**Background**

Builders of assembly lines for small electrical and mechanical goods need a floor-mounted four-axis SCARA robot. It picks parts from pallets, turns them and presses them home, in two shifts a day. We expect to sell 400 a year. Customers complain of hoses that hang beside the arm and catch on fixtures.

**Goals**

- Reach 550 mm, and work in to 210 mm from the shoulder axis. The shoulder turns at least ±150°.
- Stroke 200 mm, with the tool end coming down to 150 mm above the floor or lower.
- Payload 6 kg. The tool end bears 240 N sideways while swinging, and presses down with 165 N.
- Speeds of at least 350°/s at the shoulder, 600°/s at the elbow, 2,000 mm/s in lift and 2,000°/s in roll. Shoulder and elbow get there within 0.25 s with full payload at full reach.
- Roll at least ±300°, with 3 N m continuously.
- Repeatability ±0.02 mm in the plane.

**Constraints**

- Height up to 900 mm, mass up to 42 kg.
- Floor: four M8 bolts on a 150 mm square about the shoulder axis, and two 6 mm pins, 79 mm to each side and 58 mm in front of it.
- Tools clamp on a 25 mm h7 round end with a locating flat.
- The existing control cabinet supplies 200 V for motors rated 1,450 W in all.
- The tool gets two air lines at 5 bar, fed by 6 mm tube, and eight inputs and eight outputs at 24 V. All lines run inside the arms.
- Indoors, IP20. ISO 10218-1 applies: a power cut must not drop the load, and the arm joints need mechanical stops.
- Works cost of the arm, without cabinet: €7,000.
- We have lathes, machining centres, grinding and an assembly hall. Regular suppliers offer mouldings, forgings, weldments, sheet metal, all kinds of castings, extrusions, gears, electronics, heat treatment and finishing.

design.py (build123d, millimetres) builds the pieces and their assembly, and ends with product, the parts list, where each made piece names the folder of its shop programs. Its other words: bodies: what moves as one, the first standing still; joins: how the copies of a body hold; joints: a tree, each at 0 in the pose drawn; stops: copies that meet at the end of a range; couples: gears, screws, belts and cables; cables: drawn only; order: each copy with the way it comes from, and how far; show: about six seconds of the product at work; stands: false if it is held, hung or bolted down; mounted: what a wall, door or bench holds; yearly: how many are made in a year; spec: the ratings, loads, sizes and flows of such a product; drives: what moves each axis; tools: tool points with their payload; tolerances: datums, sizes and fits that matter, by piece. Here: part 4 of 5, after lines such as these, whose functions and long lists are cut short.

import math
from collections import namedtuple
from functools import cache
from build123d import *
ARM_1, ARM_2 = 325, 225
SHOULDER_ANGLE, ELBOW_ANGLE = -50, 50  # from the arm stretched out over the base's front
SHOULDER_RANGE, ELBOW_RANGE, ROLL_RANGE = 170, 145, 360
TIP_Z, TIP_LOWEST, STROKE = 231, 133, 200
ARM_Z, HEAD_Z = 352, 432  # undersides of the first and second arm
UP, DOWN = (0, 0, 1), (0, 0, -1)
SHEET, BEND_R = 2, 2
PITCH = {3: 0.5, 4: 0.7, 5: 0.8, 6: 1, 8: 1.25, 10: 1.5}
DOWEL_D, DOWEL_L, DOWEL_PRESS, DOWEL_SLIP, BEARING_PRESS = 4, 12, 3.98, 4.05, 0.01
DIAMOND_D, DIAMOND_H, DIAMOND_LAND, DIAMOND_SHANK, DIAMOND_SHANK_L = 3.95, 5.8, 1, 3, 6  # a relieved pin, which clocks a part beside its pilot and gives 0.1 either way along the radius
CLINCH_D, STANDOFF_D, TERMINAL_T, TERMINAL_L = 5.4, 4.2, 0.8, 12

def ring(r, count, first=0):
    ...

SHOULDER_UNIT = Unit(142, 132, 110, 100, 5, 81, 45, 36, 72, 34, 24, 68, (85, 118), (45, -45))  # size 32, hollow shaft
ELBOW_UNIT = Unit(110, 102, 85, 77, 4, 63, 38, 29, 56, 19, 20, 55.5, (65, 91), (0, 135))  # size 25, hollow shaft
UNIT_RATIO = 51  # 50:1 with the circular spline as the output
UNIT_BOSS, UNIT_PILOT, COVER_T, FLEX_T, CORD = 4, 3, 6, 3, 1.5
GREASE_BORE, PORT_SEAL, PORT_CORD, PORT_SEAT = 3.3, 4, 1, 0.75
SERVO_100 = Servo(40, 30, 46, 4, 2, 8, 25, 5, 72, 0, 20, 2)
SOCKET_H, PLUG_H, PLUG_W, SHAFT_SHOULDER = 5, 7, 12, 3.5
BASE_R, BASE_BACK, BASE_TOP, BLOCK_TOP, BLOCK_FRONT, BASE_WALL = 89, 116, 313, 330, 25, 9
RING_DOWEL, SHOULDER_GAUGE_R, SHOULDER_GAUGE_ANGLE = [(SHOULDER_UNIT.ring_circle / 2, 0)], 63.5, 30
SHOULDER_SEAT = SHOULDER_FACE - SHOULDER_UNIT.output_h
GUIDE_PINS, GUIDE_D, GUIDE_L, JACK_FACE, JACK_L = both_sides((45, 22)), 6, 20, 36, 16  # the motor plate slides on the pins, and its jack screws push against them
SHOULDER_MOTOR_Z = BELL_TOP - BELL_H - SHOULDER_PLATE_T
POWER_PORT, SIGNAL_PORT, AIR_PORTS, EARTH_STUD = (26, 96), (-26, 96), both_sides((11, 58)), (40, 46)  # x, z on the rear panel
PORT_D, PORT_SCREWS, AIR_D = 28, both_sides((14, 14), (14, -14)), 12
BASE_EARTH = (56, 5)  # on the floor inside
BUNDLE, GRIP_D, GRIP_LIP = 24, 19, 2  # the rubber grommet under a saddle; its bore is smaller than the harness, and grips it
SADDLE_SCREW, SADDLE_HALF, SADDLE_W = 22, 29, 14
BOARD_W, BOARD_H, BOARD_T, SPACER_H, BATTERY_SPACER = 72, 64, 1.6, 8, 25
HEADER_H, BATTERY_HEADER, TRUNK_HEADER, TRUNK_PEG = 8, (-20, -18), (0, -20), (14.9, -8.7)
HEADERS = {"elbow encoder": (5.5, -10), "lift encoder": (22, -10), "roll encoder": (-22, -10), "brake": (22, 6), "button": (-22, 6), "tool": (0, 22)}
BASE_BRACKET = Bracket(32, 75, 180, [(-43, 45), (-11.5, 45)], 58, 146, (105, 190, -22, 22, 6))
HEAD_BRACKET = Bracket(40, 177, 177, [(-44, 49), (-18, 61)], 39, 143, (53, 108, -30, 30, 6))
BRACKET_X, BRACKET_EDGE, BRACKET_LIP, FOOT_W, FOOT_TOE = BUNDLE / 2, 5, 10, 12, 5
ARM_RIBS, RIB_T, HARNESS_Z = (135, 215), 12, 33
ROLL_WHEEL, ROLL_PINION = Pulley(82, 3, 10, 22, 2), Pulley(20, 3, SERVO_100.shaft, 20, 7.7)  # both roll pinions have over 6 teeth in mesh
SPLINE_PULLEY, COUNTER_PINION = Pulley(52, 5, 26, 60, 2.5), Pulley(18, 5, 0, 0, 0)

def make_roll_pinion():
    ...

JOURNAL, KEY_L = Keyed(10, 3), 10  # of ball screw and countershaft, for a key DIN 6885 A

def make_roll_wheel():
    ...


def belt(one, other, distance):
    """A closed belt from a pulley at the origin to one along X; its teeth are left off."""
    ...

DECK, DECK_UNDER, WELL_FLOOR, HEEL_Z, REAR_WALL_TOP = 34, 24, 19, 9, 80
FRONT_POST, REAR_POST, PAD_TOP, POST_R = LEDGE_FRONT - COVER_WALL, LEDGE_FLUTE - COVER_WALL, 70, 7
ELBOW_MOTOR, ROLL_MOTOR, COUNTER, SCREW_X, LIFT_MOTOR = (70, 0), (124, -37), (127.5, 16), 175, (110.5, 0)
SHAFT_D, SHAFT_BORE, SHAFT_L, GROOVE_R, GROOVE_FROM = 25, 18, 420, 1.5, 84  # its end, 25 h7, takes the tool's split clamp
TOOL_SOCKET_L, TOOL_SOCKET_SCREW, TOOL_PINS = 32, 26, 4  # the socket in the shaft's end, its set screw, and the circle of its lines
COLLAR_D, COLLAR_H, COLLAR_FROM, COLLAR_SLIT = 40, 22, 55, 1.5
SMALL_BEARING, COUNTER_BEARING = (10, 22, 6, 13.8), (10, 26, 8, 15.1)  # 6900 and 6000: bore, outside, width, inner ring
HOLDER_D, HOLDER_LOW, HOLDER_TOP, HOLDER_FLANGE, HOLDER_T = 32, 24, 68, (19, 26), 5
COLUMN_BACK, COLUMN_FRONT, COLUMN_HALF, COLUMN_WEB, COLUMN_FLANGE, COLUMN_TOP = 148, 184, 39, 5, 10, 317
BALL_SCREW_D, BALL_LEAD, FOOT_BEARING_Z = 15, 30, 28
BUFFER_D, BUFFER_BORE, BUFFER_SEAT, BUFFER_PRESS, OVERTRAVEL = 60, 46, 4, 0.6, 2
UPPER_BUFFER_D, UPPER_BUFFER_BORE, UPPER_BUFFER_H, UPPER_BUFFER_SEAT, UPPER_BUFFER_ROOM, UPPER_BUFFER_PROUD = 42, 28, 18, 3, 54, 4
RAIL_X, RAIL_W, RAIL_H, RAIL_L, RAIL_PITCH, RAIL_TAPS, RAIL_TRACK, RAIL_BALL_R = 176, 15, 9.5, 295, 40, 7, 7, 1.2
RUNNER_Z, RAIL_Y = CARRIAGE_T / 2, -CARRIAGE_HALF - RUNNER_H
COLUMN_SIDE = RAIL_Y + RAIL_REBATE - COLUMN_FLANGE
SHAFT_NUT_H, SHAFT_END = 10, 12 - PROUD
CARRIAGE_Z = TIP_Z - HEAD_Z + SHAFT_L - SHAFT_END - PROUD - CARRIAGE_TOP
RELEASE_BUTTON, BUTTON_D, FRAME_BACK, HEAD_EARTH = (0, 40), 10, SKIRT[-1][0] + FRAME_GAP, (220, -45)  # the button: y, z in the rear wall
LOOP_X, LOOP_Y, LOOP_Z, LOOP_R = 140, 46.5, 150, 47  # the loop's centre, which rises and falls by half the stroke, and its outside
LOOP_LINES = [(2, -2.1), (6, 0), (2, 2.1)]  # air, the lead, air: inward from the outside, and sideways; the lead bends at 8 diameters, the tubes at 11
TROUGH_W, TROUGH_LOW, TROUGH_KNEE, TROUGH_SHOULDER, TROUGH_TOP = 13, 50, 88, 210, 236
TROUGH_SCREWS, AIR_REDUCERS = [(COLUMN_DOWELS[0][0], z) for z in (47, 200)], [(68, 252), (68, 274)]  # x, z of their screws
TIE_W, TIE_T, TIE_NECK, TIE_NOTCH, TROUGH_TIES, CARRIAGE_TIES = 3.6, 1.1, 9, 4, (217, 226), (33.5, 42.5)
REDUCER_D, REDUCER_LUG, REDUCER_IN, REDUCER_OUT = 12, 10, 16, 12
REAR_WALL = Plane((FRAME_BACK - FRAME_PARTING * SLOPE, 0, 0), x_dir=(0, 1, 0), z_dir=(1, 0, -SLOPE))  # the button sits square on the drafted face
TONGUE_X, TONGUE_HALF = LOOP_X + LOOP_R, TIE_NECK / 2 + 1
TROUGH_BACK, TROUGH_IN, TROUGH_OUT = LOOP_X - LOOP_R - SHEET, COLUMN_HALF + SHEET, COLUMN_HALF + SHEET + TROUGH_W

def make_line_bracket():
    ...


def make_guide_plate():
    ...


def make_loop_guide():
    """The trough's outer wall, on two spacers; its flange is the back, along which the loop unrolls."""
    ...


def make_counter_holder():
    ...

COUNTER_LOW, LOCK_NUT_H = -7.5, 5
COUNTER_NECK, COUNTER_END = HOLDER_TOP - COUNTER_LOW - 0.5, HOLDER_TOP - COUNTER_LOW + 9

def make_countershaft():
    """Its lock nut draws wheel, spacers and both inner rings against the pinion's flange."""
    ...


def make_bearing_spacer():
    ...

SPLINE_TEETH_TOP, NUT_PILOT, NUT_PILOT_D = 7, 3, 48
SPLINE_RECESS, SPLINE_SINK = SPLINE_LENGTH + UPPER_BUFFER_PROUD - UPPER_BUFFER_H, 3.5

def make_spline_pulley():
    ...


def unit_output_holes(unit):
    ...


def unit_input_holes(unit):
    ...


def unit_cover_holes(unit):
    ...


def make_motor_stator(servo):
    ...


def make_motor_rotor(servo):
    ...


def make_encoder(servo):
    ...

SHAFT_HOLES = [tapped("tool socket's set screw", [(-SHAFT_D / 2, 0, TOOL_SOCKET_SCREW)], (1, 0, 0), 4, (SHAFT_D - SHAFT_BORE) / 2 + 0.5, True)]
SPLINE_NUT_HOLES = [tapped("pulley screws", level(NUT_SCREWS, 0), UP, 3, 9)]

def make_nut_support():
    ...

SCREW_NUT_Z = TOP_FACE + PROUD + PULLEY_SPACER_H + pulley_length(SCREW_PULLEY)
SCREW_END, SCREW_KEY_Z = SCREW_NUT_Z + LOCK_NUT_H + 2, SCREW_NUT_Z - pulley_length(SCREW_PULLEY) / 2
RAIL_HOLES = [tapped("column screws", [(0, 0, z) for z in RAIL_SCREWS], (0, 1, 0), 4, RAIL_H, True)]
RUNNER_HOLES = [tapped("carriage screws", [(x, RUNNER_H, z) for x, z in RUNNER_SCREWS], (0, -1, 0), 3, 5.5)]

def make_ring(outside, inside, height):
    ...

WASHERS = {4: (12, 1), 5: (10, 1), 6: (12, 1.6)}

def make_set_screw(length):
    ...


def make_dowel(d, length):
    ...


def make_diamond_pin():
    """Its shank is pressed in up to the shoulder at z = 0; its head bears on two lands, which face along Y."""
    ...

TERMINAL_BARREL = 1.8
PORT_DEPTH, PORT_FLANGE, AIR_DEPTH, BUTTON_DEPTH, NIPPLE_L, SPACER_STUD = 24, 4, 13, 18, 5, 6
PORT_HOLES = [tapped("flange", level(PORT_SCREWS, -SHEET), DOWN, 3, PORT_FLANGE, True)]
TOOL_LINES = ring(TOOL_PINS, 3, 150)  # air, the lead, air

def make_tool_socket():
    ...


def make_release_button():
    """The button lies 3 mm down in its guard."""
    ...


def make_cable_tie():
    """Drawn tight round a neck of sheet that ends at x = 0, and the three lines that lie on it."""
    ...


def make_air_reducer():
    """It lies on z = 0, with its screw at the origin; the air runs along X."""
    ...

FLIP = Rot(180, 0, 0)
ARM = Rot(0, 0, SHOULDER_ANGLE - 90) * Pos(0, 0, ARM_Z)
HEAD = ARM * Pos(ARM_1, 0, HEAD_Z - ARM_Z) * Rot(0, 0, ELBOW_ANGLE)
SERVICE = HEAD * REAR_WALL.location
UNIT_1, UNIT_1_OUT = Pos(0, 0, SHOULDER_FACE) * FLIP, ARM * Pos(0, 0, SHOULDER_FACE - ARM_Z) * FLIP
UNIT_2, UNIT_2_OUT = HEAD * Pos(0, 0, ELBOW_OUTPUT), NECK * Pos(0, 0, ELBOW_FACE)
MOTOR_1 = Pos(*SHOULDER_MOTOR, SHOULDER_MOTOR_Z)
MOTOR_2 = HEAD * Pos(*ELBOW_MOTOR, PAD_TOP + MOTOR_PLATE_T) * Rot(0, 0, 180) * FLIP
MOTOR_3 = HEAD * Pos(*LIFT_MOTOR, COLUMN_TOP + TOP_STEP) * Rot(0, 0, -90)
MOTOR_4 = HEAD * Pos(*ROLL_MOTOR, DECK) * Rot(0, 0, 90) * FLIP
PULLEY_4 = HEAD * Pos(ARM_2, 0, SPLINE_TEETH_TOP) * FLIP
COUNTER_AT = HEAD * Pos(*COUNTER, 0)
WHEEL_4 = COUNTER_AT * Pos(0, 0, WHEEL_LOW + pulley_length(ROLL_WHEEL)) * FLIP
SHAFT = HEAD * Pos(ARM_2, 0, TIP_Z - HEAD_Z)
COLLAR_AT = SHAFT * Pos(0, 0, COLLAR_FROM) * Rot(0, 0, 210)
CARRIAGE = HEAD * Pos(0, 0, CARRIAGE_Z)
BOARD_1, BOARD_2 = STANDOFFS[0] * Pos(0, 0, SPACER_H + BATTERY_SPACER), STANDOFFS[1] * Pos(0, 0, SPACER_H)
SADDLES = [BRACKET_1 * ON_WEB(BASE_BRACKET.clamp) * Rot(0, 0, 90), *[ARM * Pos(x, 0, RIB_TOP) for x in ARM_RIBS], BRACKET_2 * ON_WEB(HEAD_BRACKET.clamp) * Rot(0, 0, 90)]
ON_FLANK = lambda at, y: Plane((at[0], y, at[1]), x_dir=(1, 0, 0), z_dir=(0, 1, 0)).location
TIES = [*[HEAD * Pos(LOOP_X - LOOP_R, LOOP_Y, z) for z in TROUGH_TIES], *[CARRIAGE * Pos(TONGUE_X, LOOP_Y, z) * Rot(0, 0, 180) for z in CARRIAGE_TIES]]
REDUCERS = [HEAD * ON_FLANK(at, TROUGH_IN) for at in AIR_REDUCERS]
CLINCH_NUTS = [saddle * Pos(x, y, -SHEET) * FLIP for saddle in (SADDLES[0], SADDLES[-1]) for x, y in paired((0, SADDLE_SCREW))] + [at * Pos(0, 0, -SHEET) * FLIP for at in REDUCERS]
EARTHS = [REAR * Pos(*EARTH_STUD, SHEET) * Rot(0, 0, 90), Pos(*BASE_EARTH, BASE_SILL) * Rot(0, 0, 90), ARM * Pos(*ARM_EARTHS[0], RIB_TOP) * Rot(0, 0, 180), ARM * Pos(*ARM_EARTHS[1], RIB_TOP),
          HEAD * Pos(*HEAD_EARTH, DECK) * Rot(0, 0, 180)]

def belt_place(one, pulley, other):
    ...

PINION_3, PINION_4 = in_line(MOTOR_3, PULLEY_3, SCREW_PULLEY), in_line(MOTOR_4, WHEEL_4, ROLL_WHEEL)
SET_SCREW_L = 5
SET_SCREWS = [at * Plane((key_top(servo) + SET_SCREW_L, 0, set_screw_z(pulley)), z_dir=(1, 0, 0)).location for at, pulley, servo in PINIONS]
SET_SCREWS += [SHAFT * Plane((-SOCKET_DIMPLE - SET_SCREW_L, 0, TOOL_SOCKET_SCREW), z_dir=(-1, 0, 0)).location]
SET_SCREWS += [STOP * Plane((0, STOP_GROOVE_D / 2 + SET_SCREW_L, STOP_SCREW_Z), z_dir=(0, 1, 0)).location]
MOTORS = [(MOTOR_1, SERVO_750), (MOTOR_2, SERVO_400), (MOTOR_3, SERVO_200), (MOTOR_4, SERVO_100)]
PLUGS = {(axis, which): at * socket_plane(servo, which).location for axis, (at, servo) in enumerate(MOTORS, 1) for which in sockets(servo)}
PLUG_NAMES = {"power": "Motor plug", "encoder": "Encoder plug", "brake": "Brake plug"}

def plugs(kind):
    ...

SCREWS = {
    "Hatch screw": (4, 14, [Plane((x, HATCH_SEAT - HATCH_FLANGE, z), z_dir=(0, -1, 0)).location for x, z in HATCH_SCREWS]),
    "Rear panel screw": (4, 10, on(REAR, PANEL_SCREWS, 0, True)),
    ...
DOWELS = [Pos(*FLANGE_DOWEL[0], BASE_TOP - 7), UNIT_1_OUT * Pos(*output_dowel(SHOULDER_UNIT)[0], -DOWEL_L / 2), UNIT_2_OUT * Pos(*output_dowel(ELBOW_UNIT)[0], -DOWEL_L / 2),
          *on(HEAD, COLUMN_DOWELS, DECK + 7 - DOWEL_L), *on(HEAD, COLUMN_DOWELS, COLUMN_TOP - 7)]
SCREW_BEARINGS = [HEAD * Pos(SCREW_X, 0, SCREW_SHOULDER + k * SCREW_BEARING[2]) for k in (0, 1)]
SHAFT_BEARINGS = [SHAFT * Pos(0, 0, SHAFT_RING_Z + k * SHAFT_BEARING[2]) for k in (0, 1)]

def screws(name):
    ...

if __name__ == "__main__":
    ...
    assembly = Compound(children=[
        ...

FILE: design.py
        HEAD * Pos(ARM_2, 0, DECK) * make_nut_support(),  # Spline nut support-1
        PULLEY_4 * make_spline_pulley(),  # Spline pulley-1
        COUNTER_AT * Pos(0, 0, HOLDER_LOW) * make_counter_holder(),  # Countershaft holder-1
        COUNTER_AT * Pos(0, 0, COUNTER_LOW) * make_countershaft(),  # Countershaft-1
        COUNTER_AT * Pos(0, 0, HOLDER_LOW + COUNTER_BEARING[2]) * make_bearing_spacer(),  # Bearing spacer-1
        WHEEL_4 * make_roll_wheel(),  # Roll wheel-1
        MOTOR_4 * make_motor_stator(SERVO_100),  # Roll stator-1
        MOTOR_4 * make_motor_rotor(SERVO_100),  # Roll rotor-1
        MOTOR_4 * make_encoder(SERVO_100),  # Roll encoder-1
        PINION_4 * make_roll_pinion(),  # Roll pinion-1
        belt_place(WHEEL_4, ROLL_WHEEL, MOTOR_4) * belt(ROLL_WHEEL, ROLL_PINION, math.dist(COUNTER, ROLL_MOTOR)),  # Roll motor belt-1
        belt_place(PULLEY_4, SPLINE_PULLEY, COUNTER_AT) * belt(SPLINE_PULLEY, COUNTER_PINION, math.dist(COUNTER, (ARM_2, 0))),  # Spline belt-1
        SHAFT * make_tool_socket(),  # Tool socket-1
        *[at * make_air_reducer() for at in REDUCERS],  # Air reducer
        HEAD * make_loop_guide(),  # Loop guide-1
        HEAD * Plane.XZ.offset(-TROUGH_IN).location * make_guide_plate(),  # Loop guide plate-1
        *[HEAD * ON_FLANK(at, TROUGH_IN) * make_ring(8, 4.3, TROUGH_W) for at in TROUGH_SCREWS],  # Guide spacer
        CARRIAGE * make_line_bracket(),  # Line bracket-1
        *[at * make_cable_tie() for at in TIES],  # Cable tie
        SERVICE * Pos(*RELEASE_BUTTON) * FLIP * make_release_button(),  # Brake release button-1
        *plugs("power"),  # Motor plug
        *plugs("encoder"),  # Encoder plug
        *plugs("brake"),  # Brake plug
        *[at * make_set_screw(SET_SCREW_L) for at in SET_SCREWS],  # Set screw
        *[at * make_dowel(DOWEL_D, DOWEL_L) for at in DOWELS],  # Dowel
        Pos(*RING_DOWEL[0], SHOULDER_SEAT) * make_diamond_pin(),  # Diamond pin-1
        *screws("Hatch screw"),  # Hatch screw
        *screws("Rear panel screw"),  # Rear panel screw
        *screws("Sump screw"),  # Sump screw
        *screws("Receptacle screw"),  # Receptacle screw
        *screws("Earth screw"),  # Earth screw
        *screws("Bonding screw"),  # Bonding screw
        *screws("Flange screw"),  # Flange screw
        *screws("Elbow stop screw"),  # Elbow stop screw
        *screws("Shoulder ring screw"),  # Shoulder ring screw
        *screws("Bell screw"),  # Bell screw
        *screws("Shoulder pulley screw"),  # Shoulder pulley screw
        *screws("Shoulder motor screw"),  # Shoulder motor screw
        *screws("Shoulder plate screw"),  # Shoulder plate screw
        *screws("Jack screw"),  # Jack screw
        *screws("Vent plug"),  # Vent plug
        *screws("Shoulder output screw"),  # Shoulder output screw
        *screws("Elbow output screw"),  # Elbow output screw
        *screws("Top lid screw"),  # Top lid screw
        *screws("Bottom lid screw"),  # Bottom lid screw
        *screws("Stop lug screw"),  # Stop lug screw
        *screws("Sleeve screw"),  # Sleeve screw
        *screws("Saddle screw"),  # Saddle screw
        *screws("Bracket screw"),  # Bracket screw
        *screws("Board screw"),  # Board screw
        *screws("Elbow ring screw"),  # Elbow ring screw
        *screws("Elbow pulley screw"),  # Elbow pulley screw
        *screws("Motor screw"),  # Motor screw
        *screws("Motor plate screw"),  # Motor plate screw
        *screws("Roll motor screw"),  # Roll motor screw
        *screws("Holder screw"),  # Holder screw
        *screws("Support screw"),  # Support screw
        *screws("Spline pulley screw"),  # Spline pulley screw
        *screws("Column foot screw"),  # Column foot screw
        *screws("Column top screw"),  # Column top screw
        *screws("Bearing cap screw"),  # Bearing cap screw
        *screws("Ball nut screw"),  # Ball nut screw
        *screws("Rail screw"),  # Rail screw
        *screws("Rail block screw"),  # Rail block screw
        *screws("Loop guide screw"),  # Loop guide screw
        *screws("Line bracket screw"),  # Line bracket screw
        *screws("Air reducer screw"),  # Air reducer screw
        *screws("Collar screw"),  # Collar screw
        *screws("Tray screw"),  # Tray screw
        *screws("Cover screw"),  # Cover screw
    ])


# ---------------------------------------------------------------- The product
def some(name, *numbers):
    return [f"{name}-{n}" for n in numbers]


def every(*names):
    return [copy for name in names for copy in some(name, *range(1, len(SCREWS[name][2]) + 1))]


def one(*names):
    return [f"{name}-1" for name in names]


def point(frame, *at):
    return [round(v, 3) for v in (frame * Pos(*(at or (0, 0, 0)))).position]


def heading(frame, *way):
    return [round(v, 5) for v in (frame * Pos(*way)).position - frame.position]


def threads(groups):
    return [{"male": False, "d": h.d, "pitch": h.pitch, "from": list(at), "to": [a + w * h.depth for a, w in zip(at, h.way)]} for h in groups if h.kind == "tap" for at in h.places]


def thread(male, d, pitch, z0, z1):
    return {"male": male, "d": d, "pitch": pitch, "from": [0, 0, z0], "to": [0, 0, z1]}


def bought(name, finish, grams, material="steel", listed=()):
    return {"bought": name, "finish": finish, "grams": grams, "material": material, **({"threads": list(listed)} if listed else {})}


def strain_wave(joint, unit, size, grams):
    name = f"hollow strain wave reducer size {size}, 50:1, with crossed roller bearing and lip seals"
    holes = {"circular spline": unit_output_holes(unit), "output bearing": [], "flexspline": [], "input cover": unit_cover_holes(unit), "wave generator": unit_input_holes(unit)}
    seals = {f"{joint} {where} seal": {"bought": f"ORING {bore}x{CORD}"} for where, bore in zip(("output", "ring"), unit.seals)}
    return {f"{joint} {part}": bought(name, "steel", g, listed=threads(holes[part])) for part, g in zip(holes, grams)} | seals


def servo_motor(joint, rating, grams):
    name = f"AC servo motor 200 V {rating} with absolute encoder"
    finishes = {"stator": "black paint", "rotor": "steel", "encoder": "black plastic", "brake": "dark grey paint"}
    return {f"{joint} {part}": bought(name, finishes[part], g, "PBT-GF30" if part == "encoder" else "steel") for part, g in zip(finishes, grams)}


def screw_piece(m, length, places, kind="cap"):
    if kind == "washer":
        return bought(f"socket cap screw M{m}x{length} with captive washer {WASHERS[m][0]} x {WASHERS[m][1]}", ZINC, m * m // 4, listed=[thread(True, m, PITCH[m], 0, WASHERS[m][1] - length)])
    return {"bought": f"{'ISO7380' if kind == 'button' else 'ISO4762'} M{m}x{length}"}


def plug_copy(axis, which):
    return f"{PLUG_NAMES[which]}-{1 if which == 'brake' else axis}"


IVORY, BARE, ANODISED, ZINC = "#d9d5c8 paint", "aluminium", "anodised aluminium", "zinc steel"
A356, A6061, DC01, S235 = "aluminium A356", "aluminium 6061-T6", "steel DC01", "mild steel S235"  # the castings are A356-T6, heat treated at the foundry
MADE = {
    "Base": (A356, IVORY), "Hatch": (A356, IVORY), "Rear panel": (DC01, IVORY), "Sump plate": (DC01, ZINC), "Shoulder flange": ("steel C45", "#565a60 paint"), "Motor bell": (A6061, BARE),
    "Shoulder motor plate": (S235, ZINC), "Harness bracket": (DC01, ZINC), "Saddle": (DC01, ZINC), "Battery board": ("FR4", "green"), "Head board": ("FR4", "green"),
    "First arm": (A356, IVORY), "Top lid": (DC01, IVORY), "Bottom lid": (DC01, IVORY), "Stop lug": ("steel C45", "#85857f zinc steel"), "Shoulder sleeve": ("acetal (POM)", "white plastic"), "Elbow sleeve": ("acetal (POM)", "white plastic"),
    "Second arm": (A356, IVORY), "Head cover": ("ABS V0", "#dcd8cb plastic"), "Belt tray": ("ABS V0", "#1c1c1c plastic"), "Motor plate": (S235, ZINC), "Column": ("aluminium 6063-T6", BARE), "Top plate": (A6061, BARE),
    "Screw bearing cap": (DC01, ZINC), "Carriage": (A6061, BARE), "Carriage cap": (DC01, ZINC), "Countershaft holder": (A6061, BARE), "Countershaft": ("alloy steel 42CrMo4", "steel"), "Bearing spacer": ("free-cutting steel 11SMnPb30", "steel"), "Stop collar": ("steel C45", "#585854 blackened steel"),
    **{name: (A6061, ANODISED) for name in ("Shoulder pulley", "Shoulder pinion", "Elbow pulley", "Elbow pinion", "Screw pulley", "Lift pinion", "Spline pulley", "Roll wheel", "Roll pinion")},
    "Shoulder stop": ("alloy steel 42CrMo4", "#585854 blackened steel"), "Pulley spacer": ("free-cutting steel 11SMnPb30", "steel"), "Head bracket": (DC01, ZINC),
    "Elbow stop dog": ("alloy steel 42CrMo4", "#585854 blackened steel"), "Elbow stop pad": ("aluminium 1050-H14", BARE), "Line bracket": (DC01, ZINC),
    **{name: ("aluminium 5052-H32", ANODISED) for name in ("Loop guide", "Loop guide plate")},
}
BALL_SPLINE, BALL_SCREW = "rotary ball spline 25, hollow shaft, ends and flange machined", "ball screw 15 x 30 with flanged nut, ends machined"
LIFT_GUIDE = f"miniature profile rail size 15, linear guide {RAIL_L} long, tapped M4 from below, with one long block, light preload"
pieces = {
    **{name: {"folder": name.lower().replace(" ", "_"), "material": material, "finish": finish} for name, (material, finish) in MADE.items()},
    **strain_wave("Shoulder", SHOULDER_UNIT, 32, (1650, 700, 250, 260, 740)), **strain_wave("Elbow", ELBOW_UNIT, 25, (740, 330, 150, 160, 420)),
    **servo_motor("Shoulder", "750 W 2.39 N m", (1650, 600, 150)), **servo_motor("Elbow", "400 W 1.27 N m", (880, 300, 100)),
    **servo_motor("Lift", "200 W 0.64 N m, 24 V spring-applied brake 1.27 N m,", (600, 230, 100, 420)), **servo_motor("Roll", "100 W 0.32 N m", (340, 110, 50)),
    "Spline shaft": bought(BALL_SPLINE, "#4e4e4a blackened steel", 765, listed=[thread(True, SHAFT_D, 1.5, SHAFT_L, SHAFT_L - SHAFT_END - 1), *threads(SHAFT_HOLES)]),
    "Spline nut": bought(BALL_SPLINE, "steel", 400, listed=threads(SPLINE_NUT_HOLES)), "Spline nut support": bought(BALL_SPLINE, "steel", 340),
    "Ball screw": bought(BALL_SCREW, "steel", 420, listed=[thread(True, JOURNAL.shaft, 0.75, SCREW_END, SCREW_NUT_Z - 1.5)]), "Ball nut": bought(BALL_SCREW, "steel", 250),
    "Lift rail": bought(LIFT_GUIDE, "steel", 290, listed=threads(RAIL_HOLES)), "Rail block": bought(LIFT_GUIDE, "steel", 90, listed=threads(RUNNER_HOLES)),
    **{f"{name} bearing {part}": {"bought": f"BEARING {size}"} for name, size in (("Small", 6900), ("Counter", 6000)) for part in ("inner", "outer")},
    **{f"{name} bearing {part}": bought(f"angular contact ball bearing {size}, sealed, one of a matched back-to-back pair with light preload", "steel", g)
       for name, size, grams in (("Screw", "7000, 10 x 26 x 8", (7, 14)), ("Shaft", "7905, 25 x 42 x 9", (16, 27))) for part, g in zip(("inner", "outer"), grams)},
    **{name: bought(f"wave washer for a {size[1]} mm bearing, 1.6 free height, 30 N", "blackened steel", 0.2, "spring steel") | {"flexible": True}
       for name, size in (("Wave washer", SMALL_BEARING), ("Counter wave washer", COUNTER_BEARING))},
    **{name: bought(f"toothed belt {size}", "black rubber", g, "rubber CR") for name, size, g in (("Shoulder belt", "300-5GT-12", 15), ("Elbow belt", "300-5GT-12", 14), ("Lift belt", "237-3GT-9", 6),
                                                                                                ("Roll motor belt", "276-3GT-9", 6), ("Spline belt", "380-5GT-12", 18))},
    "Lock nut": bought("bearing lock nut M10x0.75, self-locking", "steel", 4, listed=[thread(False, JOURNAL.shaft, 0.75, 0, LOCK_NUT_H)]),
    "Shaft nut": bought("bearing lock nut M25x1.5, self-locking", "steel", 28, listed=[thread(False, SHAFT_D, 1.5, 0, SHAFT_NUT_H)]),
    "Shaft ring": bought("retaining ring 25 x 1.2", "blackened steel", 2, "spring steel") | {"flexible": True},
    **{name: bought(f"urethane {size}", finish, g, "rubber") for name, size, finish, g in (
        ("Lift buffer", "buffer 60 x 46 x 30, Shore 90A", "orange rubber", 40), ("Upper buffer", "buffer 42 x 28 x 18, Shore 90A", "black rubber", 16),
        ("Stop sleeve", "sleeve 20 x 8.5 x 14.5, Shore 95A", "black rubber", 4))},
    "Harness grommet": bought(f"slit rubber cable grommet 24 x 24, bore {GRIP_D}, for a 20 mm bundle", "black rubber", 7, "rubber NBR"),
    "Blanking plug": bought("rubber blanking plug 10", "black rubber", 1, "rubber"), "Shaft grommet": bought("open nylon edge bush for an 18 mm bore", "black plastic", 1, "PA6"),
    "Grease nipple": bought("funnel grease nipple M4", ZINC, 1, listed=[thread(True, 4, PITCH[4], 0, -NIPPLE_L)]), "Grease port seal": {"bought": f"ORING {PORT_SEAL}x{PORT_CORD}"},
    **{f"{name} receptacle": bought(f"rear-mounted circular receptacle 28, {rating}", "aluminium", 55, "aluminium", threads(PORT_HOLES)) for name, rating in (("Power", "19 poles, 250 V 13 A"), ("Signal", "48 poles, 30 V 2 A"))},
    "Earth terminal": bought("serrated ring terminal M4 for 1.5 mm2", "tin", 1, "copper"),
    "Air union": bought("bulkhead push-in union for 6 mm tube, M12x1", "nickel", 16, "brass", [thread(True, AIR_D, 1, 0, -AIR_DEPTH)]),
    "Union nut": bought("bulkhead nut M12x1", "nickel", 4, "brass", [thread(False, AIR_D, 1, 0, 4)]), "Earth nut": {"bought": "ISO4032 M4"},
    "Tool socket": bought("keyed hybrid socket 18, 19 poles 30 V 2 A and two ports for 4 mm air tube", "nickel", 25, "brass"),
    "Air reducer": bought("push-in reducing union for 6 and 4 mm tube, with fixing lug", "black plastic", 5, "PBT-GF30"),
    "Cable tie": bought("nylon cable tie 100 x 3.6", "black plastic", 0.3, "PA6"), "Guide spacer": bought(f"spacer sleeve 8 x 4.3 x {TROUGH_W}", "aluminium", 1, "aluminium"),
    "Brake release button": bought("push button M10x0.75, recessed in a guard, 24 V 1 A", "black plastic", 6, "PA6", [thread(True, BUTTON_D, 0.75, 0, -BUTTON_DEPTH)]),
    **{PLUG_NAMES[which]: bought(f"keyed angle plug for a servo motor's {which}, {rating}", "black plastic", 6, "PBT-GF30")
       for which, rating in (("power", "4 poles, 250 V 15 A"), ("encoder", "6 poles, 30 V 1 A"), ("brake", "2 poles, 30 V 2 A"))},
    "Board spacer": bought(f"hexagon spacer M3 x {BATTERY_SPACER}, male and female", "nickel", 5, "brass", [thread(True, 3, PITCH[3], 0, -SPACER_STUD), thread(False, 3, PITCH[3], BATTERY_SPACER, BATTERY_SPACER - 8)]),
    "Standoff": {"bought": f"STANDOFF M3x{SHEET + SPACER_H}"}, "Clinch nut": {"bought": "CLINCH M4"},
    "Key": bought("parallel key DIN 6885 A 3x3x10", "steel", 0.6), "Set screw": {"bought": f"ISO4026 M4x{SET_SCREW_L}"}, "Dowel": {"bought": f"ISO2338 {DOWEL_D}x{DOWEL_L}"},
    "Guide pin": {"bought": f"ISO2338 {GUIDE_D}x{GUIDE_L}"}, "Diamond pin": bought(f"shouldered diamond locating pin, head {DIAMOND_D} x {DIAMOND_H}, shank {DIAMOND_SHANK} x {DIAMOND_SHANK_L}, hardened and ground", "steel", 1),
    **{name: screw_piece(*screw) for name, screw in SCREWS.items()},
}
for name in ("Hatch screw", "Top lid screw", "Bottom lid screw", "Cover screw", "Rear panel screw"):
    pieces[name]["finish"] = ZINC
pieces["Flange screw"]["finish"] = "#565a60 blackened steel"
pieces["Countershaft"]["threads"] = [thread(True, JOURNAL.shaft, 0.75, COUNTER_END, COUNTER_NECK)]

UNIT_PARTS = ("circular spline", "output bearing", "flexspline", "input cover", "wave generator")
bodies = {
    "base": ["Base-1"],
    "shoulder input": [*one("Shoulder wave generator", "Shoulder pulley"), *every("Shoulder pulley screw")],
    "shoulder rotor": one("Shoulder rotor", "Shoulder pinion", "Set screw"),
    "first arm": [*one("First arm", "Top lid", "Bottom lid", "Blanking plug", "Stop lug", "Shoulder sleeve", "Elbow sleeve", "Shoulder circular spline", "Elbow circular spline", "Shoulder output seal", "Elbow output seal"),
                  *some("Saddle", 2, 3), *some("Harness grommet", 2, 3), *some("Saddle screw", 3, 4, 5, 6), *some("Dowel", 2, 3), *some("Earth terminal", 3, 4), *some("Bonding screw", 2, 3),
                  *some("Elbow stop pad", 1, 2), *some("Grease nipple", 1, 2), *some("Grease port seal", 1, 2, 3, 4),
                  *every("Shoulder output screw", "Elbow output screw", "Top lid screw", "Bottom lid screw", "Stop lug screw", "Sleeve screw", "Vent plug")],
    "second arm": [*one("Second arm", "Head cover", "Belt tray", "Elbow stop dog", "Elbow output bearing", "Elbow flexspline", "Elbow input cover", "Elbow ring seal", "Elbow stator", "Elbow encoder", "Column", "Top plate",
                        "Screw bearing cap", "Lift stator", "Lift brake", "Lift encoder", "Lift buffer", "Spline nut support", "Countershaft holder", "Roll stator", "Roll encoder", "Head board", "Head bracket",
                        "Brake release button", "Wave washer", "Counter wave washer", "Loop guide", "Loop guide plate", "Brake plug", "Elbow belt", "Lift belt", "Roll motor belt", "Spline belt"),
                   "Saddle-4", *some("Saddle screw", 7, 8), *some("Bracket screw", 5, 6, 7, 8), *some("Standoff", 5, 6, 7, 8), *some("Board screw", 5, 6, 7, 8), *some("Motor plate", 1, 2),
                   "Harness grommet-4", *some("Clinch nut", 3, 4, 5, 6), "Earth terminal-5", "Bonding screw-4",
                   "Small bearing outer-1", *some("Counter bearing outer", 1, 2), *some("Screw bearing outer", 1, 2), *some("Air reducer", 1, 2), *some("Motor plug", 2, 3, 4), *some("Encoder plug", 2, 3, 4),
                   *some("Dowel", 4, 5, 6, 7), *some("Bearing cap screw", 1, 2, 3, 4), *some("Guide spacer", 1, 2), *some("Cable tie", 1, 2), "Lift rail-1", *every("Rail screw", "Loop guide screw", "Air reducer screw"),
                   *every("Elbow stop screw", "Elbow ring screw", "Motor screw", "Motor plate screw", "Roll motor screw", "Holder screw", "Support screw", "Column foot screw", "Column top screw", "Tray screw", "Cover screw")],
    "elbow input": [*one("Elbow wave generator", "Elbow pulley"), *every("Elbow pulley screw")],
    "elbow rotor": [*one("Elbow rotor", "Elbow pinion"), "Set screw-2"],
    "carriage": [*one("Carriage", "Carriage cap", "Ball nut", "Rail block", "Line bracket"), *some("Shaft bearing outer", 1, 2), *some("Bearing cap screw", 5, 6, 7, 8), *some("Cable tie", 3, 4),
                 *every("Ball nut screw", "Rail block screw", "Line bracket screw")],
    "ball screw": [*one("Ball screw", "Screw pulley", "Key", "Pulley spacer"), "Lock nut-2", "Small bearing inner-1", *some("Screw bearing inner", 1, 2)],
    "lift rotor": [*one("Lift rotor", "Lift pinion"), "Set screw-3"],
    "shaft": [*one("Spline shaft", "Shaft ring", "Shaft nut", "Shaft grommet", "Stop collar", "Tool socket"), "Shaft ring-2", "Set screw-5", *every("Collar screw"), *some("Shaft bearing inner", 1, 2)],
    "spline nut": [*one("Spline nut", "Spline pulley", "Upper buffer"), *every("Spline pulley screw")],
    "countershaft": [*one("Countershaft", "Roll wheel", "Lock nut", "Bearing spacer"), "Key-2", "Pulley spacer-2", *some("Counter bearing inner", 1, 2)],
    "roll rotor": [*one("Roll rotor", "Roll pinion"), "Set screw-4"],
}


def hinge(name, on, moves, frame, **more):
    return {"name": name, "type": "hinge", "on": on, "moves": moves, "at": point(frame), "axis": list(UP), **more}


# The lift runs from buffer to buffer; the controller keeps its 200 mm inside this. The stops of shoulder and elbow lie just past their ranges.
# Zeros: a gauge pin through shoulder and elbow, the shaft's flat for the roll, the collar on its buffer for the lift.
LOWERED, RAISED = TIP_LOWEST - TIP_Z, TIP_LOWEST + STROKE - TIP_Z
LIFT_RANGE = [LOWERED - OVERTRAVEL, SPLINE_TEETH_TOP - SPLINE_RECESS - UPPER_BUFFER_H + HEAD_Z - TIP_Z - COLLAR_FROM - COLLAR_H]
joints = [
    hinge("shoulder", "base", "first arm", UNIT_1 * Pos(0, 0, SHOULDER_UNIT.output_h + 7), range=[-SHOULDER_RANGE - SHOULDER_ANGLE, SHOULDER_RANGE - SHOULDER_ANGLE]),
    hinge("elbow", "first arm", "second arm", UNIT_2 * Pos(0, 0, ELBOW_UNIT.output_h + 5), range=[-ELBOW_RANGE - ELBOW_ANGLE, ELBOW_RANGE - ELBOW_ANGLE]),
    {"name": "lift", "type": "slide", "on": "second arm", "moves": "carriage", "at": point(CARRIAGE, RAIL_X, RAIL_Y + RAIL_TRACK, RUNNER_Z), "axis": list(UP), "range": LIFT_RANGE},
    hinge("roll", "carriage", "shaft", SHAFT_BEARINGS[1], range=[-ROLL_RANGE, ROLL_RANGE]),
    hinge("shoulder input", "base", "shoulder input", UNIT_1 * Pos(0, 0, 55)), hinge("shoulder rotor", "base", "shoulder rotor", MOTOR_1),
    hinge("elbow input", "second arm", "elbow input", UNIT_2 * Pos(0, 0, 36)), hinge("elbow rotor", "second arm", "elbow rotor", MOTOR_2),
    hinge("ball screw", "second arm", "ball screw", SCREW_BEARINGS[1]), hinge("lift rotor", "second arm", "lift rotor", MOTOR_3),
    hinge("spline nut", "second arm", "spline nut", HEAD * Pos(ARM_2, 0, DECK)), hinge("countershaft", "second arm", "countershaft", COUNTER_AT * Pos(0, 0, DECK)),
    hinge("roll rotor", "second arm", "roll rotor", MOTOR_4),
]


def belted(follows, drive, follower, driver, band):
    return {"follows": follows, "drive": drive, "between": one(follower, driver), "belt": f"{band}-1"}


couples = [
    {"follows": "shoulder input", "drive": "shoulder", "ratio": UNIT_RATIO, "between": one("Shoulder wave generator", "Shoulder circular spline"), "unit": True},
    belted("shoulder rotor", "shoulder input", "Shoulder pinion", "Shoulder pulley", "Shoulder belt"),
    {"follows": "elbow input", "drive": "elbow", "ratio": -UNIT_RATIO, "between": one("Elbow wave generator", "Elbow flexspline"), "unit": True},
    belted("elbow rotor", "elbow input", "Elbow pinion", "Elbow pulley", "Elbow belt"),
    {"follows": "ball screw", "drive": "lift", "ratio": -360 / BALL_LEAD, "between": one("Ball screw", "Ball nut"), "unit": True},
    belted("lift rotor", "ball screw", "Lift pinion", "Screw pulley", "Lift belt"),
    {"follows": "spline nut", "drive": "roll", "ratio": 1, "between": one("Spline nut", "Spline shaft"), "unit": True},
    belted("countershaft", "spline nut", "Countershaft", "Spline pulley", "Spline belt"),
    belted("roll rotor", "countershaft", "Roll pinion", "Roll wheel", "Roll motor belt"),
]

# Motor torque x ratio x efficiency; the peaks of shoulder and elbow are the reducers' limits.
drives = [
    {"joint": "shoulder", "by": one("Shoulder stator", "Shoulder rotor"), "rated": 91, "peak": 270, "speed": 400},  # 2.39 x 51 x 0.75
    {"joint": "elbow", "by": one("Elbow stator", "Elbow rotor"), "rated": 48, "peak": 127, "speed": 670},  # 1.27 x 51 x 0.75
    {"joint": "lift", "by": one("Lift stator", "Lift rotor"), "rated": 150, "peak": 450, "speed": 2400, "brake": True},  # 0.64 x 40/32 on a lead of 30 x 0.9
    {"joint": "roll", "by": one("Roll stator", "Roll rotor"), "rated": 3.4, "peak": 10, "speed": 2500},  # 0.32 x 82/20 x 52/18 x 0.9
]

joins = [
    *[[f"Dowel-{n}", f"{name}-1", "press"] for n, name in enumerate(("Base", "Shoulder circular spline", "Elbow circular spline", *["Column"] * 4), 1)], ["Diamond pin-1", "Shoulder flange-1", "press"],
    *[[f"Guide pin-{n}", "Motor bell-1", "press"] for n in (1, 2)],
    *[[f"{name}-{n + 1}", ("Harness bracket-1", "Head bracket-1")[n // count], "press"] for name, count in (("Clinch nut", 2), ("Standoff", 4)) for n in range(2 * count)],
    # The motor plugs are pushed home and latch
    *[[plug_copy(axis, which), f"{('Shoulder', 'Elbow', 'Lift', 'Roll')[axis - 1]} {'stator' if which == 'power' else which}-1", "press"] for axis, which in PLUGS],
    ["Counter bearing outer-1", "Countershaft holder-1", "press"], ["Small bearing inner-1", "Ball screw-1", "press"],
    ["Lift buffer-1", "Spline nut support-1", "press"], ["Upper buffer-1", "Spline pulley-1", "press"], ["Stop sleeve-1", "Shoulder stop-1", "press"], *[[f"Elbow stop pad-{n}", "First arm-1", "glue"] for n in (1, 2)],
    ["Stop collar-1", "Spline shaft-1", "clamp"], ["Shaft grommet-1", "Spline shaft-1", "press"], ["Blanking plug-1", "Bottom lid-1", "snap"], *[[f"Shaft ring-{n}", "Spline shaft-1", "snap"] for n in (1, 2)],
    *[[f"Cable tie-{n}", "Loop guide-1" if n < 3 else "Line bracket-1", "tie"] for n in (1, 2, 3, 4)], *[[f"Clinch nut-{n}", "Loop guide plate-1", "press"] for n in (5, 6)],
]


def put(copies, way=UP, travel=60):
    return {"put": one(copies) if isinstance(copies, str) and copies[0] != "@" else [copies] if isinstance(copies, str) else copies, "from": list(way), "travel": travel}


def group(name, first, *steps):
    return {"group": name, "steps": [{"put": one(first) if isinstance(first, str) else first}, *steps]}


def bearing(name, n):
    return [f"{name} bearing inner-{n}", f"{name} bearing outer-{n}"]


def laid_on(band):
    return {"put": one(band), "in_place": "threaded"}


def motor_steps(joint, axis, *more):
    """The motor, its pinion on the key and against the shoulder, and its plugs."""
    at = MOTORS[axis - 1][0]
    its_plugs = [plug_copy(*key) for key in PLUGS if key[0] == axis]
    parts = one(*[f"{joint} {part}" for part in ("stator", "rotor", "encoder", "brake") if f"{joint} {part}" in pieces])
    return [parts, *more, put(f"{joint} pinion", heading(at, 0, 0, 1)), put([f"Set screw-{axis}"], heading(at, 1, 0, 0)), put(its_plugs, heading(at, 1, 0, 0))]


def clinch_steps(n, frame):
    return [put(some("Clinch nut", 2 * n - 1, 2 * n), heading(CLINCH_NUTS[2 * n - 1], 0, 0, 1)), put(some("Standoff", *range(4 * n - 3, 4 * n + 1)), heading(frame, 0, 0, -1))]


def board_steps(n, board, frame):
    way = heading(frame, 0, 0, 1)
    return [put(board, way, 90), put(some("Board screw", *range(4 * n - 3, 4 * n + 1)), way, 90)]


def earth_steps(travel, *numbers):
    return [put(some("Earth terminal", *[n + 1 for n in numbers]), UP, travel), put(some("Bonding screw", *numbers), UP, travel)]


def saddle_steps(n):
    way = heading(SADDLES[n - 1], 0, 0, 1)
    return [put([f"Harness grommet-{n}"], way, 110), put([f"Saddle-{n}"], way, 110), put(some("Saddle screw", 2 * n - 1, 2 * n), way, 110)]


BEHIND, BEFORE, HEAD_BACK, HEAD_LEFT, HEAD_RIGHT = (0, 1, 0), (0, -1, 0), heading(HEAD, -1, 0, 0), heading(HEAD, 0, 1, 0), heading(HEAD, 0, -1, 0)
over_wall = [[0, 0, 20], heading(HEAD, 0, 60, 0)]

order = [
    # The diamond pin is pressed in with the flange's top face on the anvil, and with its lands along the bolt circle.
    group("shoulder flange", "Shoulder flange", put("Diamond pin", DOWN)),
    group("shoulder drive", one(*[f"Shoulder {part}" for part in UNIT_PARTS]), put([*one("Shoulder ring seal", "Shoulder output seal"), *some("Grease port seal", 1, 2)]), put(["Dowel-2"]),
          put("@shoulder flange"), put(every("Shoulder ring screw"), DOWN), put("Shoulder pulley", DOWN), put(every("Shoulder pulley screw"), DOWN), put("Motor bell", DOWN), put(every("Bell screw"), DOWN), put(some("Guide pin", 1, 2), DOWN)),
    group("base bracket", "Harness bracket", *clinch_steps(1, BOARD_1)),
    group("shoulder motor", *motor_steps("Shoulder", 1, put("Shoulder motor plate"), put(every("Shoulder motor screw"), DOWN, 130)), put("@base bracket", DOWN, 130), put(some("Bracket screw", 1, 2, 3, 4), DOWN, 200), put("Shoulder belt")),
    group("rear panel", "Rear panel", put(one("Power receptacle", "Signal receptacle"), BEFORE), put([*every("Receptacle screw", "Earth screw"), *some("Air union", 1, 2)], BEHIND), put("Earth terminal", BEFORE),
          put([*some("Union nut", 1, 2), "Earth nut-1"], BEFORE)),
    group("first arm", "First arm", put("Stop lug", DOWN), put(every("Stop lug screw")), put([*some("Elbow stop pad", 1, 2), *one("Grease nipple", "Vent plug")]), put(["Grease nipple-2", "Vent plug-2"], DOWN, 80)),
    group("roll motor", *motor_steps("Roll", 4)),
    group("elbow motor", *motor_steps("Elbow", 2, put(["Motor plate-1"], DOWN), put(some("Motor screw", 1, 2, 3, 4), UP, 120))),
    group("lift motor", *motor_steps("Lift", 3, put(["Motor plate-2"]), put(some("Motor screw", 5, 6, 7, 8), DOWN, 130))),
    group("counter holder", "Countershaft holder", put(bearing("Counter", 1), DOWN), put(one("Bearing spacer", "Counter wave washer")), put(bearing("Counter", 2))),
    # Neither roll belt passes over a flange: each lies on its large pulley, goes in with it, and slides onto its pinion's open end.
    group("countershaft", "Countershaft", put(["Key-2"], heading(HEAD, 1, 0, 0)), put("Roll wheel", UP, 70), put(["Pulley spacer-2"]), put("Roll motor belt", UP, 70)),
    group("spline pulley", "Spline pulley", put("Spline belt")),
    group("column", "Column", put(some("Dowel", 4, 5), DOWN), put(some("Dowel", 6, 7))),
    group("spline", "Spline shaft", put(one("Spline nut", "Spline nut support"), UP, 220), put("Shaft ring")),
    group("carriage", "Carriage", put(bearing("Shaft", 1)), put(bearing("Shaft", 2)), put("Carriage cap"), put(some("Bearing cap screw", 5, 6, 7, 8)),
          put(one("Lift rail", "Rail block"), HEAD_RIGHT), put(every("Rail block screw"), HEAD_LEFT, 80)),
    group("ball screw", one("Ball screw", "Ball nut"), put(bearing("Small", 1), DOWN)),
    group("top plate", "Top plate", put(bearing("Screw", 1)), put(bearing("Screw", 2)), put("Screw bearing cap"), put(some("Bearing cap screw", 1, 2, 3, 4))),
    group("elbow reducer", one(*[f"Elbow {part}" for part in UNIT_PARTS]), put([*one("Elbow ring seal", "Elbow output seal"), *some("Grease port seal", 3, 4)], DOWN), put(["Dowel-3"], DOWN),
          put("Elbow pulley"), put(every("Elbow pulley screw"))),
    group("guide plate", "Loop guide plate", put(some("Clinch nut", 5, 6), heading(HEAD, 0, -1, 0)), put(some("Air reducer", 1, 2), HEAD_LEFT), put(every("Air reducer screw"), HEAD_LEFT)),
    group("second arm", "Second arm", put("Elbow stop dog", DOWN), put(every("Elbow stop screw"), DOWN), put("Wave washer"), *earth_steps(60, 4),
          put("@counter holder", UP, 300), put(every("Holder screw"), UP, 300), put("@roll motor", UP, 330), put(every("Roll motor screw"), UP, 300), put("@column"), put(every("Column foot screw"), DOWN),
          put("@spline", UP, 300), put(every("Support screw"), UP, 300), put("Lift buffer", UP, 200),
          # The holder's screws stay slack until both belts are on; the holder then tensions them, and its screws are drawn up.
          put("@countershaft", DOWN, 90), put("Lock nut", UP, 290), put("@spline pulley", DOWN, 240), put(every("Spline pulley screw"), DOWN, 240), put("Upper buffer", DOWN, 240),
          put("@elbow reducer", UP, 100), put(every("Elbow ring screw"), UP, 100), put("@elbow motor", UP, 330), laid_on("Elbow belt"), put(some("Motor plate screw", 1, 2, 3, 4), UP, 300),
          # With the shaft let down, the rail is laid on its seat from the side; the shaft is then pushed up into the carriage's bearings.
          # The lift is run by hand, which sets the rail parallel to the shaft, and each rail screw is drawn up as the block passes it.
          {"put": ["@carriage"], "path": [heading(HEAD, 0, 2, 0), [0, 0, 320]], "aside": {copy: [0, 0, LOWERED] for copy in one("Spline shaft", "Shaft ring")}},
          put(every("Rail screw"), HEAD_RIGHT), put("Shaft nut", UP, 180),
          # The ball nut's screws are drawn up with the carriage down by the screw's foot bearing, which centres the nut.
          put("@ball screw", UP, 320), put(every("Ball nut screw"), UP, 180),
          put("Shaft grommet", UP, 180), put("@top plate"), put(every("Column top screw")), put("Pulley spacer"), put("Key", heading(HEAD, 1, 0, 0)), put("Screw pulley"), put(["Lock nut-2"]),
          {"put": ["@lift motor"], "path": [[0, 0, 1], [100 * v for v in HEAD_BACK]]}, laid_on("Lift belt"), put(some("Motor plate screw", 5, 6, 7, 8)),
          put("Brake release button", heading(SERVICE, 0, 0, -1)), put("Belt tray", DOWN, 240), put(every("Tray screw"), DOWN, 240), put("Stop collar", DOWN, 90), put(["Shaft ring-2"], DOWN, 70), put(every("Collar screw"), heading(COLLAR_AT, 0, 1, 0)),
          # The tool socket goes in with its lines, which are laid in the trough before it is closed, and tied with the lift at mid stroke.
          put("Tool socket", DOWN), put(["Set screw-5"], HEAD_BACK), put("Line bracket", HEAD_LEFT), put(every("Line bracket screw"), HEAD_LEFT),
          {"put": ["@guide plate"], "path": over_wall}, put(some("Guide spacer", 1, 2), HEAD_LEFT), {"put": one("Loop guide"), "path": over_wall}, put(every("Loop guide screw"), HEAD_LEFT),
          {"put": some("Cable tie", 1, 2, 3, 4), "in_place": "tied"}),
    group("head bracket", "Head bracket", *clinch_steps(2, BOARD_2), *board_steps(2, "Head board", BOARD_2)),
    {"put": ["Base-1"]}, *earth_steps(340, 1), put(["Dowel-1"]), put("@shoulder drive", UP, 100), put(every("Flange screw")),
    # The shoulder motor comes in low from behind with the belt on its pinion, and rises onto the guide pins. The jack screws tension the belt, and the plate screws are then drawn up;
    # on a robot that is bolted down both are reached through the rear opening, the plate screws with a ratchet.
    {"put": ["@shoulder motor"], "path": [[0, 0, -16], [0, 200, 0]]}, put(every("Shoulder plate screw"), DOWN, 280), put(every("Jack screw"), BEHIND, 120), put("Shoulder stop"), put(["Set screw-6"], BEHIND), put("Stop sleeve"),
    put("@first arm"), put(every("Shoulder output screw"), UP, 90), put("Shoulder sleeve", UP, 170), put(some("Sleeve screw", 1, 2, 3), UP, 80),
    put("@second arm", UP, 60), put(every("Elbow output screw"), DOWN, 100), put("Elbow sleeve", DOWN, 160), put(some("Sleeve screw", 4, 5, 6), DOWN, 90), put("@head bracket", UP, 300), put(some("Bracket screw", 5, 6, 7, 8), UP, 300),
    # The lines are threaded up from the base one at a time, widest plug first; the saddles are closed on them, the first through the hatch and the last from the head's back.
    *[step for n in (1, 2, 3, 4) for step in saddle_steps(n)], *earth_steps(60, 2, 3), put(some("Board spacer", 1, 2, 3, 4), BEFORE, 110), *board_steps(1, "Battery board", BOARD_1),
    put("@rear panel", BEHIND), put(every("Rear panel screw"), BEHIND), put("Sump plate", DOWN, 20), put(every("Sump screw"), DOWN, 20), put("Hatch", BEFORE), put(every("Hatch screw"), BEFORE),
    {"put": ["Top lid-1"], "path": [[0, 0, 1], heading(ARM, -60, 0, 0), [0, 0, 30]]}, put(every("Top lid screw")), put("Bottom lid", DOWN), put(every("Bottom lid screw"), DOWN), put("Blanking plug", DOWN),
    put("Head cover", UP, 380), put(every("Cover screw"), UP, 330),
]


def cable(d, finish, *legs):
    """A cable along legs (body, frame, corners), each corner rounded: (x, y, z) or (x, y, z, radius), in that frame."""
    through = []
    for body, frame, corners in legs:
        points = [(frame * Pos(*c[:3])).position for c in corners]
        ways = [(b - a).normalized() for a, b in zip(points, points[1:])]
        spots = [(points[0], ways[0])]
        for corner, at, before, after in zip(corners[1:], points[1:], ways, ways[1:]):
            reach = (corner[3] if len(corner) > 3 else 3.3 * d) * math.tan(math.radians(before.get_angle(after)) / 2)
            spots += [(at - before * reach, before), (at + after * reach, after)] if reach > 0.01 else [(at, after)]
        spots.append((points[-1], ways[-1]))
        through += [[body, [round(v, 2) for v in at], [round(v, 4) for v in way]] for at, way in spots]
    return {"d": d, "finish": finish, "through": through}


def through_shoulder(u, v, in_base):
    """A line at (u, v) in the bundle: its leg in the base, and its bend into the first arm."""
    low = SHOULDER_MOTOR_Z - BASE_BRACKET.clamp + SADDLE_W / 2
    return ("base", Location(), [*in_base, (v, -u, in_base[-1][2]), (v, -u, low)]), [(u, v, HARNESS_Z - HARNESS_R - 4), (u, v, HARNESS_Z - u, HARNESS_R - u)]


def through_elbow(u, v, in_head):
    """Its bend out of the first arm, and its leg in the head."""
    high = REAR_POST + HEAD_BRACKET.clamp - SADDLE_W / 2
    return [(ARM_1 + u, v, HARNESS_Z - u, HARNESS_R + u), (ARM_1 + u, v, HARNESS_Z + HARNESS_R + 4)], ("second arm", HEAD, [(u, v, high), *in_head])


def trunk(d, finish, place, in_base, in_head):
    """From the rear panel through both sleeves into the head; it twists between the saddles."""
    (base, rise), (turn_up, head) = through_shoulder(*place, in_base), through_elbow(*place, in_head)
    return cable(d, finish, base, ("first arm", ARM, rise + turn_up), head)


def at_terminal(n, frame, out):
    """An earth lead's last corner, and its end in a ring terminal."""
    return [tuple((frame.inverse() * EARTHS[n] * Pos(TERMINAL_L + x, 0, TERMINAL_BARREL)).position) for x in (out, 0)]


def earth_to_first_arm(u, v):
    base, rise = through_shoulder(u, v, at_port(POWER_PORT, -1, -10.5, 70))
    return cable(3, EARTH, base, ("first arm", ARM, [*rise, (ARM_RIBS[0] + 20, v, HARNESS_Z - u), *at_terminal(2, ARM, 12)]))


def earth_to_second_arm(u, v):
    """In the head it passes outside the column, clear of the rail's block."""
    y, low = COLUMN_SIDE - 3, DECK + 10
    round_column = [(COLUMN_BACK, y, 133), (COLUMN_BACK, y, low), (COLUMN_FRONT + 3, y, low)]
    turn_up, head = through_elbow(u, v, [(u, v, 133), (20, -27, 133), (36, -46, 133), *round_column, *at_terminal(4, HEAD, 6)])
    return cable(3, EARTH, ("first arm", ARM, [*at_terminal(3, ARM, 12)[::-1], (ARM_RIBS[1] - 20, v, HARNESS_Z - u), *turn_up]), head)


def at_fitting(place, depth, out):
    """A line's last corner, and its end in a fitting of the head's rear wall."""
    return [tuple(REAR_WALL.from_local_coords((*place, depth + x))) for x in (out, 0)]


def at_plug(axis, which, z):
    """The corner at height z in line with a motor's plug, and the cable's end in the plug."""
    frame = HEAD if axis > 1 else Location()
    x, y, end = (frame.inverse() * PLUGS[axis, which] * Pos(0, -PLUG_W / 2, PLUG_H / 2)).position
    return [(x, y, z), (x, y, end)]


def at_port(port, dx, dz, y, depth=PORT_DEPTH):
    """A cable's end in a connector of the rear panel, and its first corner."""
    return [(port[0] + dx, BASE_BACK + SHEET - depth, port[1] + dz), (port[0] + dx, y, port[1] + dz)]


def at_board(board, frame, place, out):
    """A lead's end in a board's header, and its first corner."""
    return [tuple((frame.inverse() * board * Pos(*place, BOARD_T + z)).position) for z in (HEADER_H, HEADER_H + out)]


def in_head(d, finish, header, out, *corners):
    return cable(d, finish, ("second arm", HEAD, [*at_board(BOARD_2, HEAD, HEADERS[header], out), *corners]))


def over_bracket(d, finish, header, y, *corners):
    """A lead that rises from its header at y, and passes over the head bracket."""
    return in_head(d, finish, header, LEAD_OUT, (ON_BOARD - LEAD_OUT, y, OVER_BRACKET), *corners)


def button_lead(finish, apart):
    x, y = HEADERS["button"]
    way = [(ON_BOARD - 24, 9 - apart, 160), (-40, -apart, 100), *at_fitting((RELEASE_BUTTON[0] - apart, RELEASE_BUTTON[1]), BUTTON_DEPTH, 14)]
    return cable(2, finish, ("second arm", HEAD, [*at_board(BOARD_2, HEAD, (x + apart, y), 24), *way]))


def tool_line(d, finish, n, *start):
    """Down the guide's back, round the loop and up to the line bracket, over the shaft's top, and down its bore, where the roll twists it."""
    inward, aside = LOOP_LINES[n]
    fixed, moving = [Vector(LOOP_X + side * (LOOP_R - inward), LOOP_Y + aside) for side in (-1, 1)]
    middle = Vector(TONGUE_X - BUNDLE_MIDDLE, LOOP_Y)
    span = Vector(ARM_2, 0) - middle
    ahead = (moving - middle).dot(span.normalized())
    inside, loop_r, turn_r = moving + span - span.normalized() * 2 * ahead, LOOP_R - inward - 0.1, TURN_OVER_R - ahead
    at = lambda place, z, *r: (place.X, place.Y, z, *r)
    top = TIP_Z - HEAD_Z + SHAFT_L
    loop = [*start, at(fixed, start[-1][2]), at(fixed, LOOP_Z - loop_r, loop_r), at(moving, LOOP_Z - loop_r, loop_r), at(moving, LOOP_Z + 1)]
    turn_over = [at(moving, CARRIAGE_Z + CARRIAGE_TIES[0] - TIE_W / 2), at(moving, top + 3 + turn_r, turn_r), at(inside, top + 3 + turn_r, turn_r), at(inside, top - 20)]
    end = [(*TOOL_LINES[n], TOOL_SOCKET_L + z) for z in (20, 0)]
    return cable(d, finish, ("second arm", HEAD, loop), ("carriage", HEAD, turn_over), ("shaft", SHAFT, end))


def at_reducer(n, *along):
    return [tuple((HEAD.inverse() * REDUCERS[n] * Pos(x, -REDUCER_LUG, REDUCER_D / 2)).position) for x in along]


def air_line(n, place, y):
    ends = at_reducer(n, -REDUCER_IN - 9, -REDUCER_IN)
    z = ends[0][2]
    return trunk(6, AIR, place, [*at_port(AIR_PORTS[n], 0, 0, 80, AIR_DEPTH), (AIR_PORTS[n][0], 80, 122)], [(*place, 130), (-22, y, 182), (-22, y, z), (24, y, z), *ends])


HARNESS_R, ROLL_CORE, ELBOW_CORE, AIR_LEFT, AIR_RIGHT, LIFT_CORE = 28, *ring(7.2, 5)
EARTH_IN, EARTH_ON = ring(8.4, 5, 36)[::3]
ON_BOARD, LEAD_OUT, OVER_BRACKET = BRACKET_X - SPACER_H - BOARD_T - HEADER_H, 14, 260  # where the leads leave the head board's headers
BUNDLE_MIDDLE, TURN_OVER_R = 3.7, 16  # from the line bracket into the shaft the lift doesn't bend the tool lines
POWER, SIGNAL, AIR, EARTH = "orange rubber", "black rubber", "blue plastic", "green rubber"

# Rails, all from the controller's cabinet through the two receptacles:
#   200 V three-phase and earth, one servo drive a motor, on 0.75 mm2 cores: shoulder 4.4 A (13 A peak), elbow 2.6 A (8 A), lift 1.6 A (5 A), roll 0.9 A (3 A).
#     Each drive guards its motor against overload; fuses and breaker are in the cabinet. Each motor has a cable of its own from the power receptacle, with an earth core.
#     Leads of 1.5 mm2 earth the rear panel, the base and both arms, each on a screw of its own, so that no bearing carries the earth.
#   24 V 2 A in the signal trunk, to the head board: tool socket (fused, 8 inputs and 8 outputs). The lift brake, 0.3 A, opens by the contact of the controller's brake output,
#     or by the release button, which is fed only while the pendant's enabling switch is held; a 33 V clamp on the board lets it close in about 20 ms.
#   5 V 0.6 A for the four encoders, each with a serial pair to its drive: the shoulder's straight from the signal receptacle, the others by the trunk and the head board.
#   3.6 V from the battery board, by the signal receptacle and the trunk, keeps the encoders' counts.
#   The stop buttons are on the cabinet and the pendant: they cut the drives and the brake output, so that the brake closes. The arm has no fan.
# Through the joints each line is a greased bundle of loose ETFE cores, laid straight at mid travel, with 5 mm of slack between two saddles; drawn as one round cable
cables = [
    cable(6, POWER, ("base", Location(), [*at_port(POWER_PORT, 7, 6, 66), *at_plug(1, "power", 135)])),
    cable(4, SIGNAL, ("base", Location(), [*at_port(SIGNAL_PORT, 6, 7, 76), (-5, 59.5, 112), *at_plug(1, "encoder", 112)])),
    cable(3, "red rubber", ("base", Location(), [*at_board(BOARD_1, Location(), BATTERY_HEADER, 11), (-45, -42.6, 80), (-45, 20, 90), *at_port(SIGNAL_PORT, -8, 0, 60)[::-1]])),
    cable(3, EARTH, ("base", Location(), [*at_port(POWER_PORT, 5, -9, 82), (EARTH_STUD[0], 82, EARTH_STUD[1] + TERMINAL_L + 10), *at_terminal(0, Location(), 10)])),
    cable(3, EARTH, ("base", Location(), [*at_port(POWER_PORT, 10.5, -3, 60), (BASE_EARTH[0], BASE_EARTH[1] + TERMINAL_L + 11, 80), *at_terminal(1, Location(), 11)])),
    earth_to_first_arm(*EARTH_IN),
    earth_to_second_arm(*EARTH_ON),
    trunk(6, POWER, ELBOW_CORE, at_port(POWER_PORT, 4, -2, 70), [(*ELBOW_CORE, 172, 18.2), (34, 25, 172, 18.2), (34, 25, 143), *at_plug(2, "power", 113)]),
    trunk(6, POWER, LIFT_CORE, at_port(POWER_PORT, -5, -4, 70), [(*LIFT_CORE, 137), (30, -38.5, 188), *at_plug(3, "power", 188)]),
    trunk(6, POWER, ROLL_CORE, at_port(POWER_PORT, -3, 5, 70), [(*ROLL_CORE, 128), (22, 1.5, 156), (22, 1.5, 203), (60, 1.5, 203), *at_plug(4, "power", 203)]),
    trunk(8, SIGNAL, (0, 0), at_port(SIGNAL_PORT, 0, 0, 75), [(0, 0, 130), (-1.5, 0, 165), (-1.5, 0, REAR_POST + HEAD_BRACKET.board - BOARD_H / 2)]),
    air_line(0, AIR_LEFT, 35.5),
    air_line(1, AIR_RIGHT, 29),
    tool_line(4, AIR, 0, *at_reducer(0, REDUCER_OUT)),
    tool_line(4, AIR, 2, *at_reducer(1, REDUCER_OUT)),
    tool_line(5, SIGNAL, 1, *at_board(BOARD_2, HEAD, HEADERS["tool"], 20), (ON_BOARD - 20, 0, 280), (20, 0, 298), (68, LOOP_Y, 298)),
    over_bracket(4, SIGNAL, "elbow encoder", -5.5, *at_plug(2, "encoder", OVER_BRACKET)),
    over_bracket(4, SIGNAL, "lift encoder", -34, (50, -38.5, OVER_BRACKET), (60, -38.5, 200), *at_plug(3, "encoder", 200)),
    over_bracket(4, SIGNAL, "roll encoder", 5, (42, 10, OVER_BRACKET), (52, 10, 190), *at_plug(4, "encoder", 190)),
    over_bracket(4, "grey rubber", "brake", -22, (62, -26, OVER_BRACKET), (74, -47, 210), (LIFT_MOTOR[0], -47, 210), *at_plug(3, "brake", 237)),
    button_lead("red rubber", 1.2),
    button_lead("black rubber", -1.2),
]
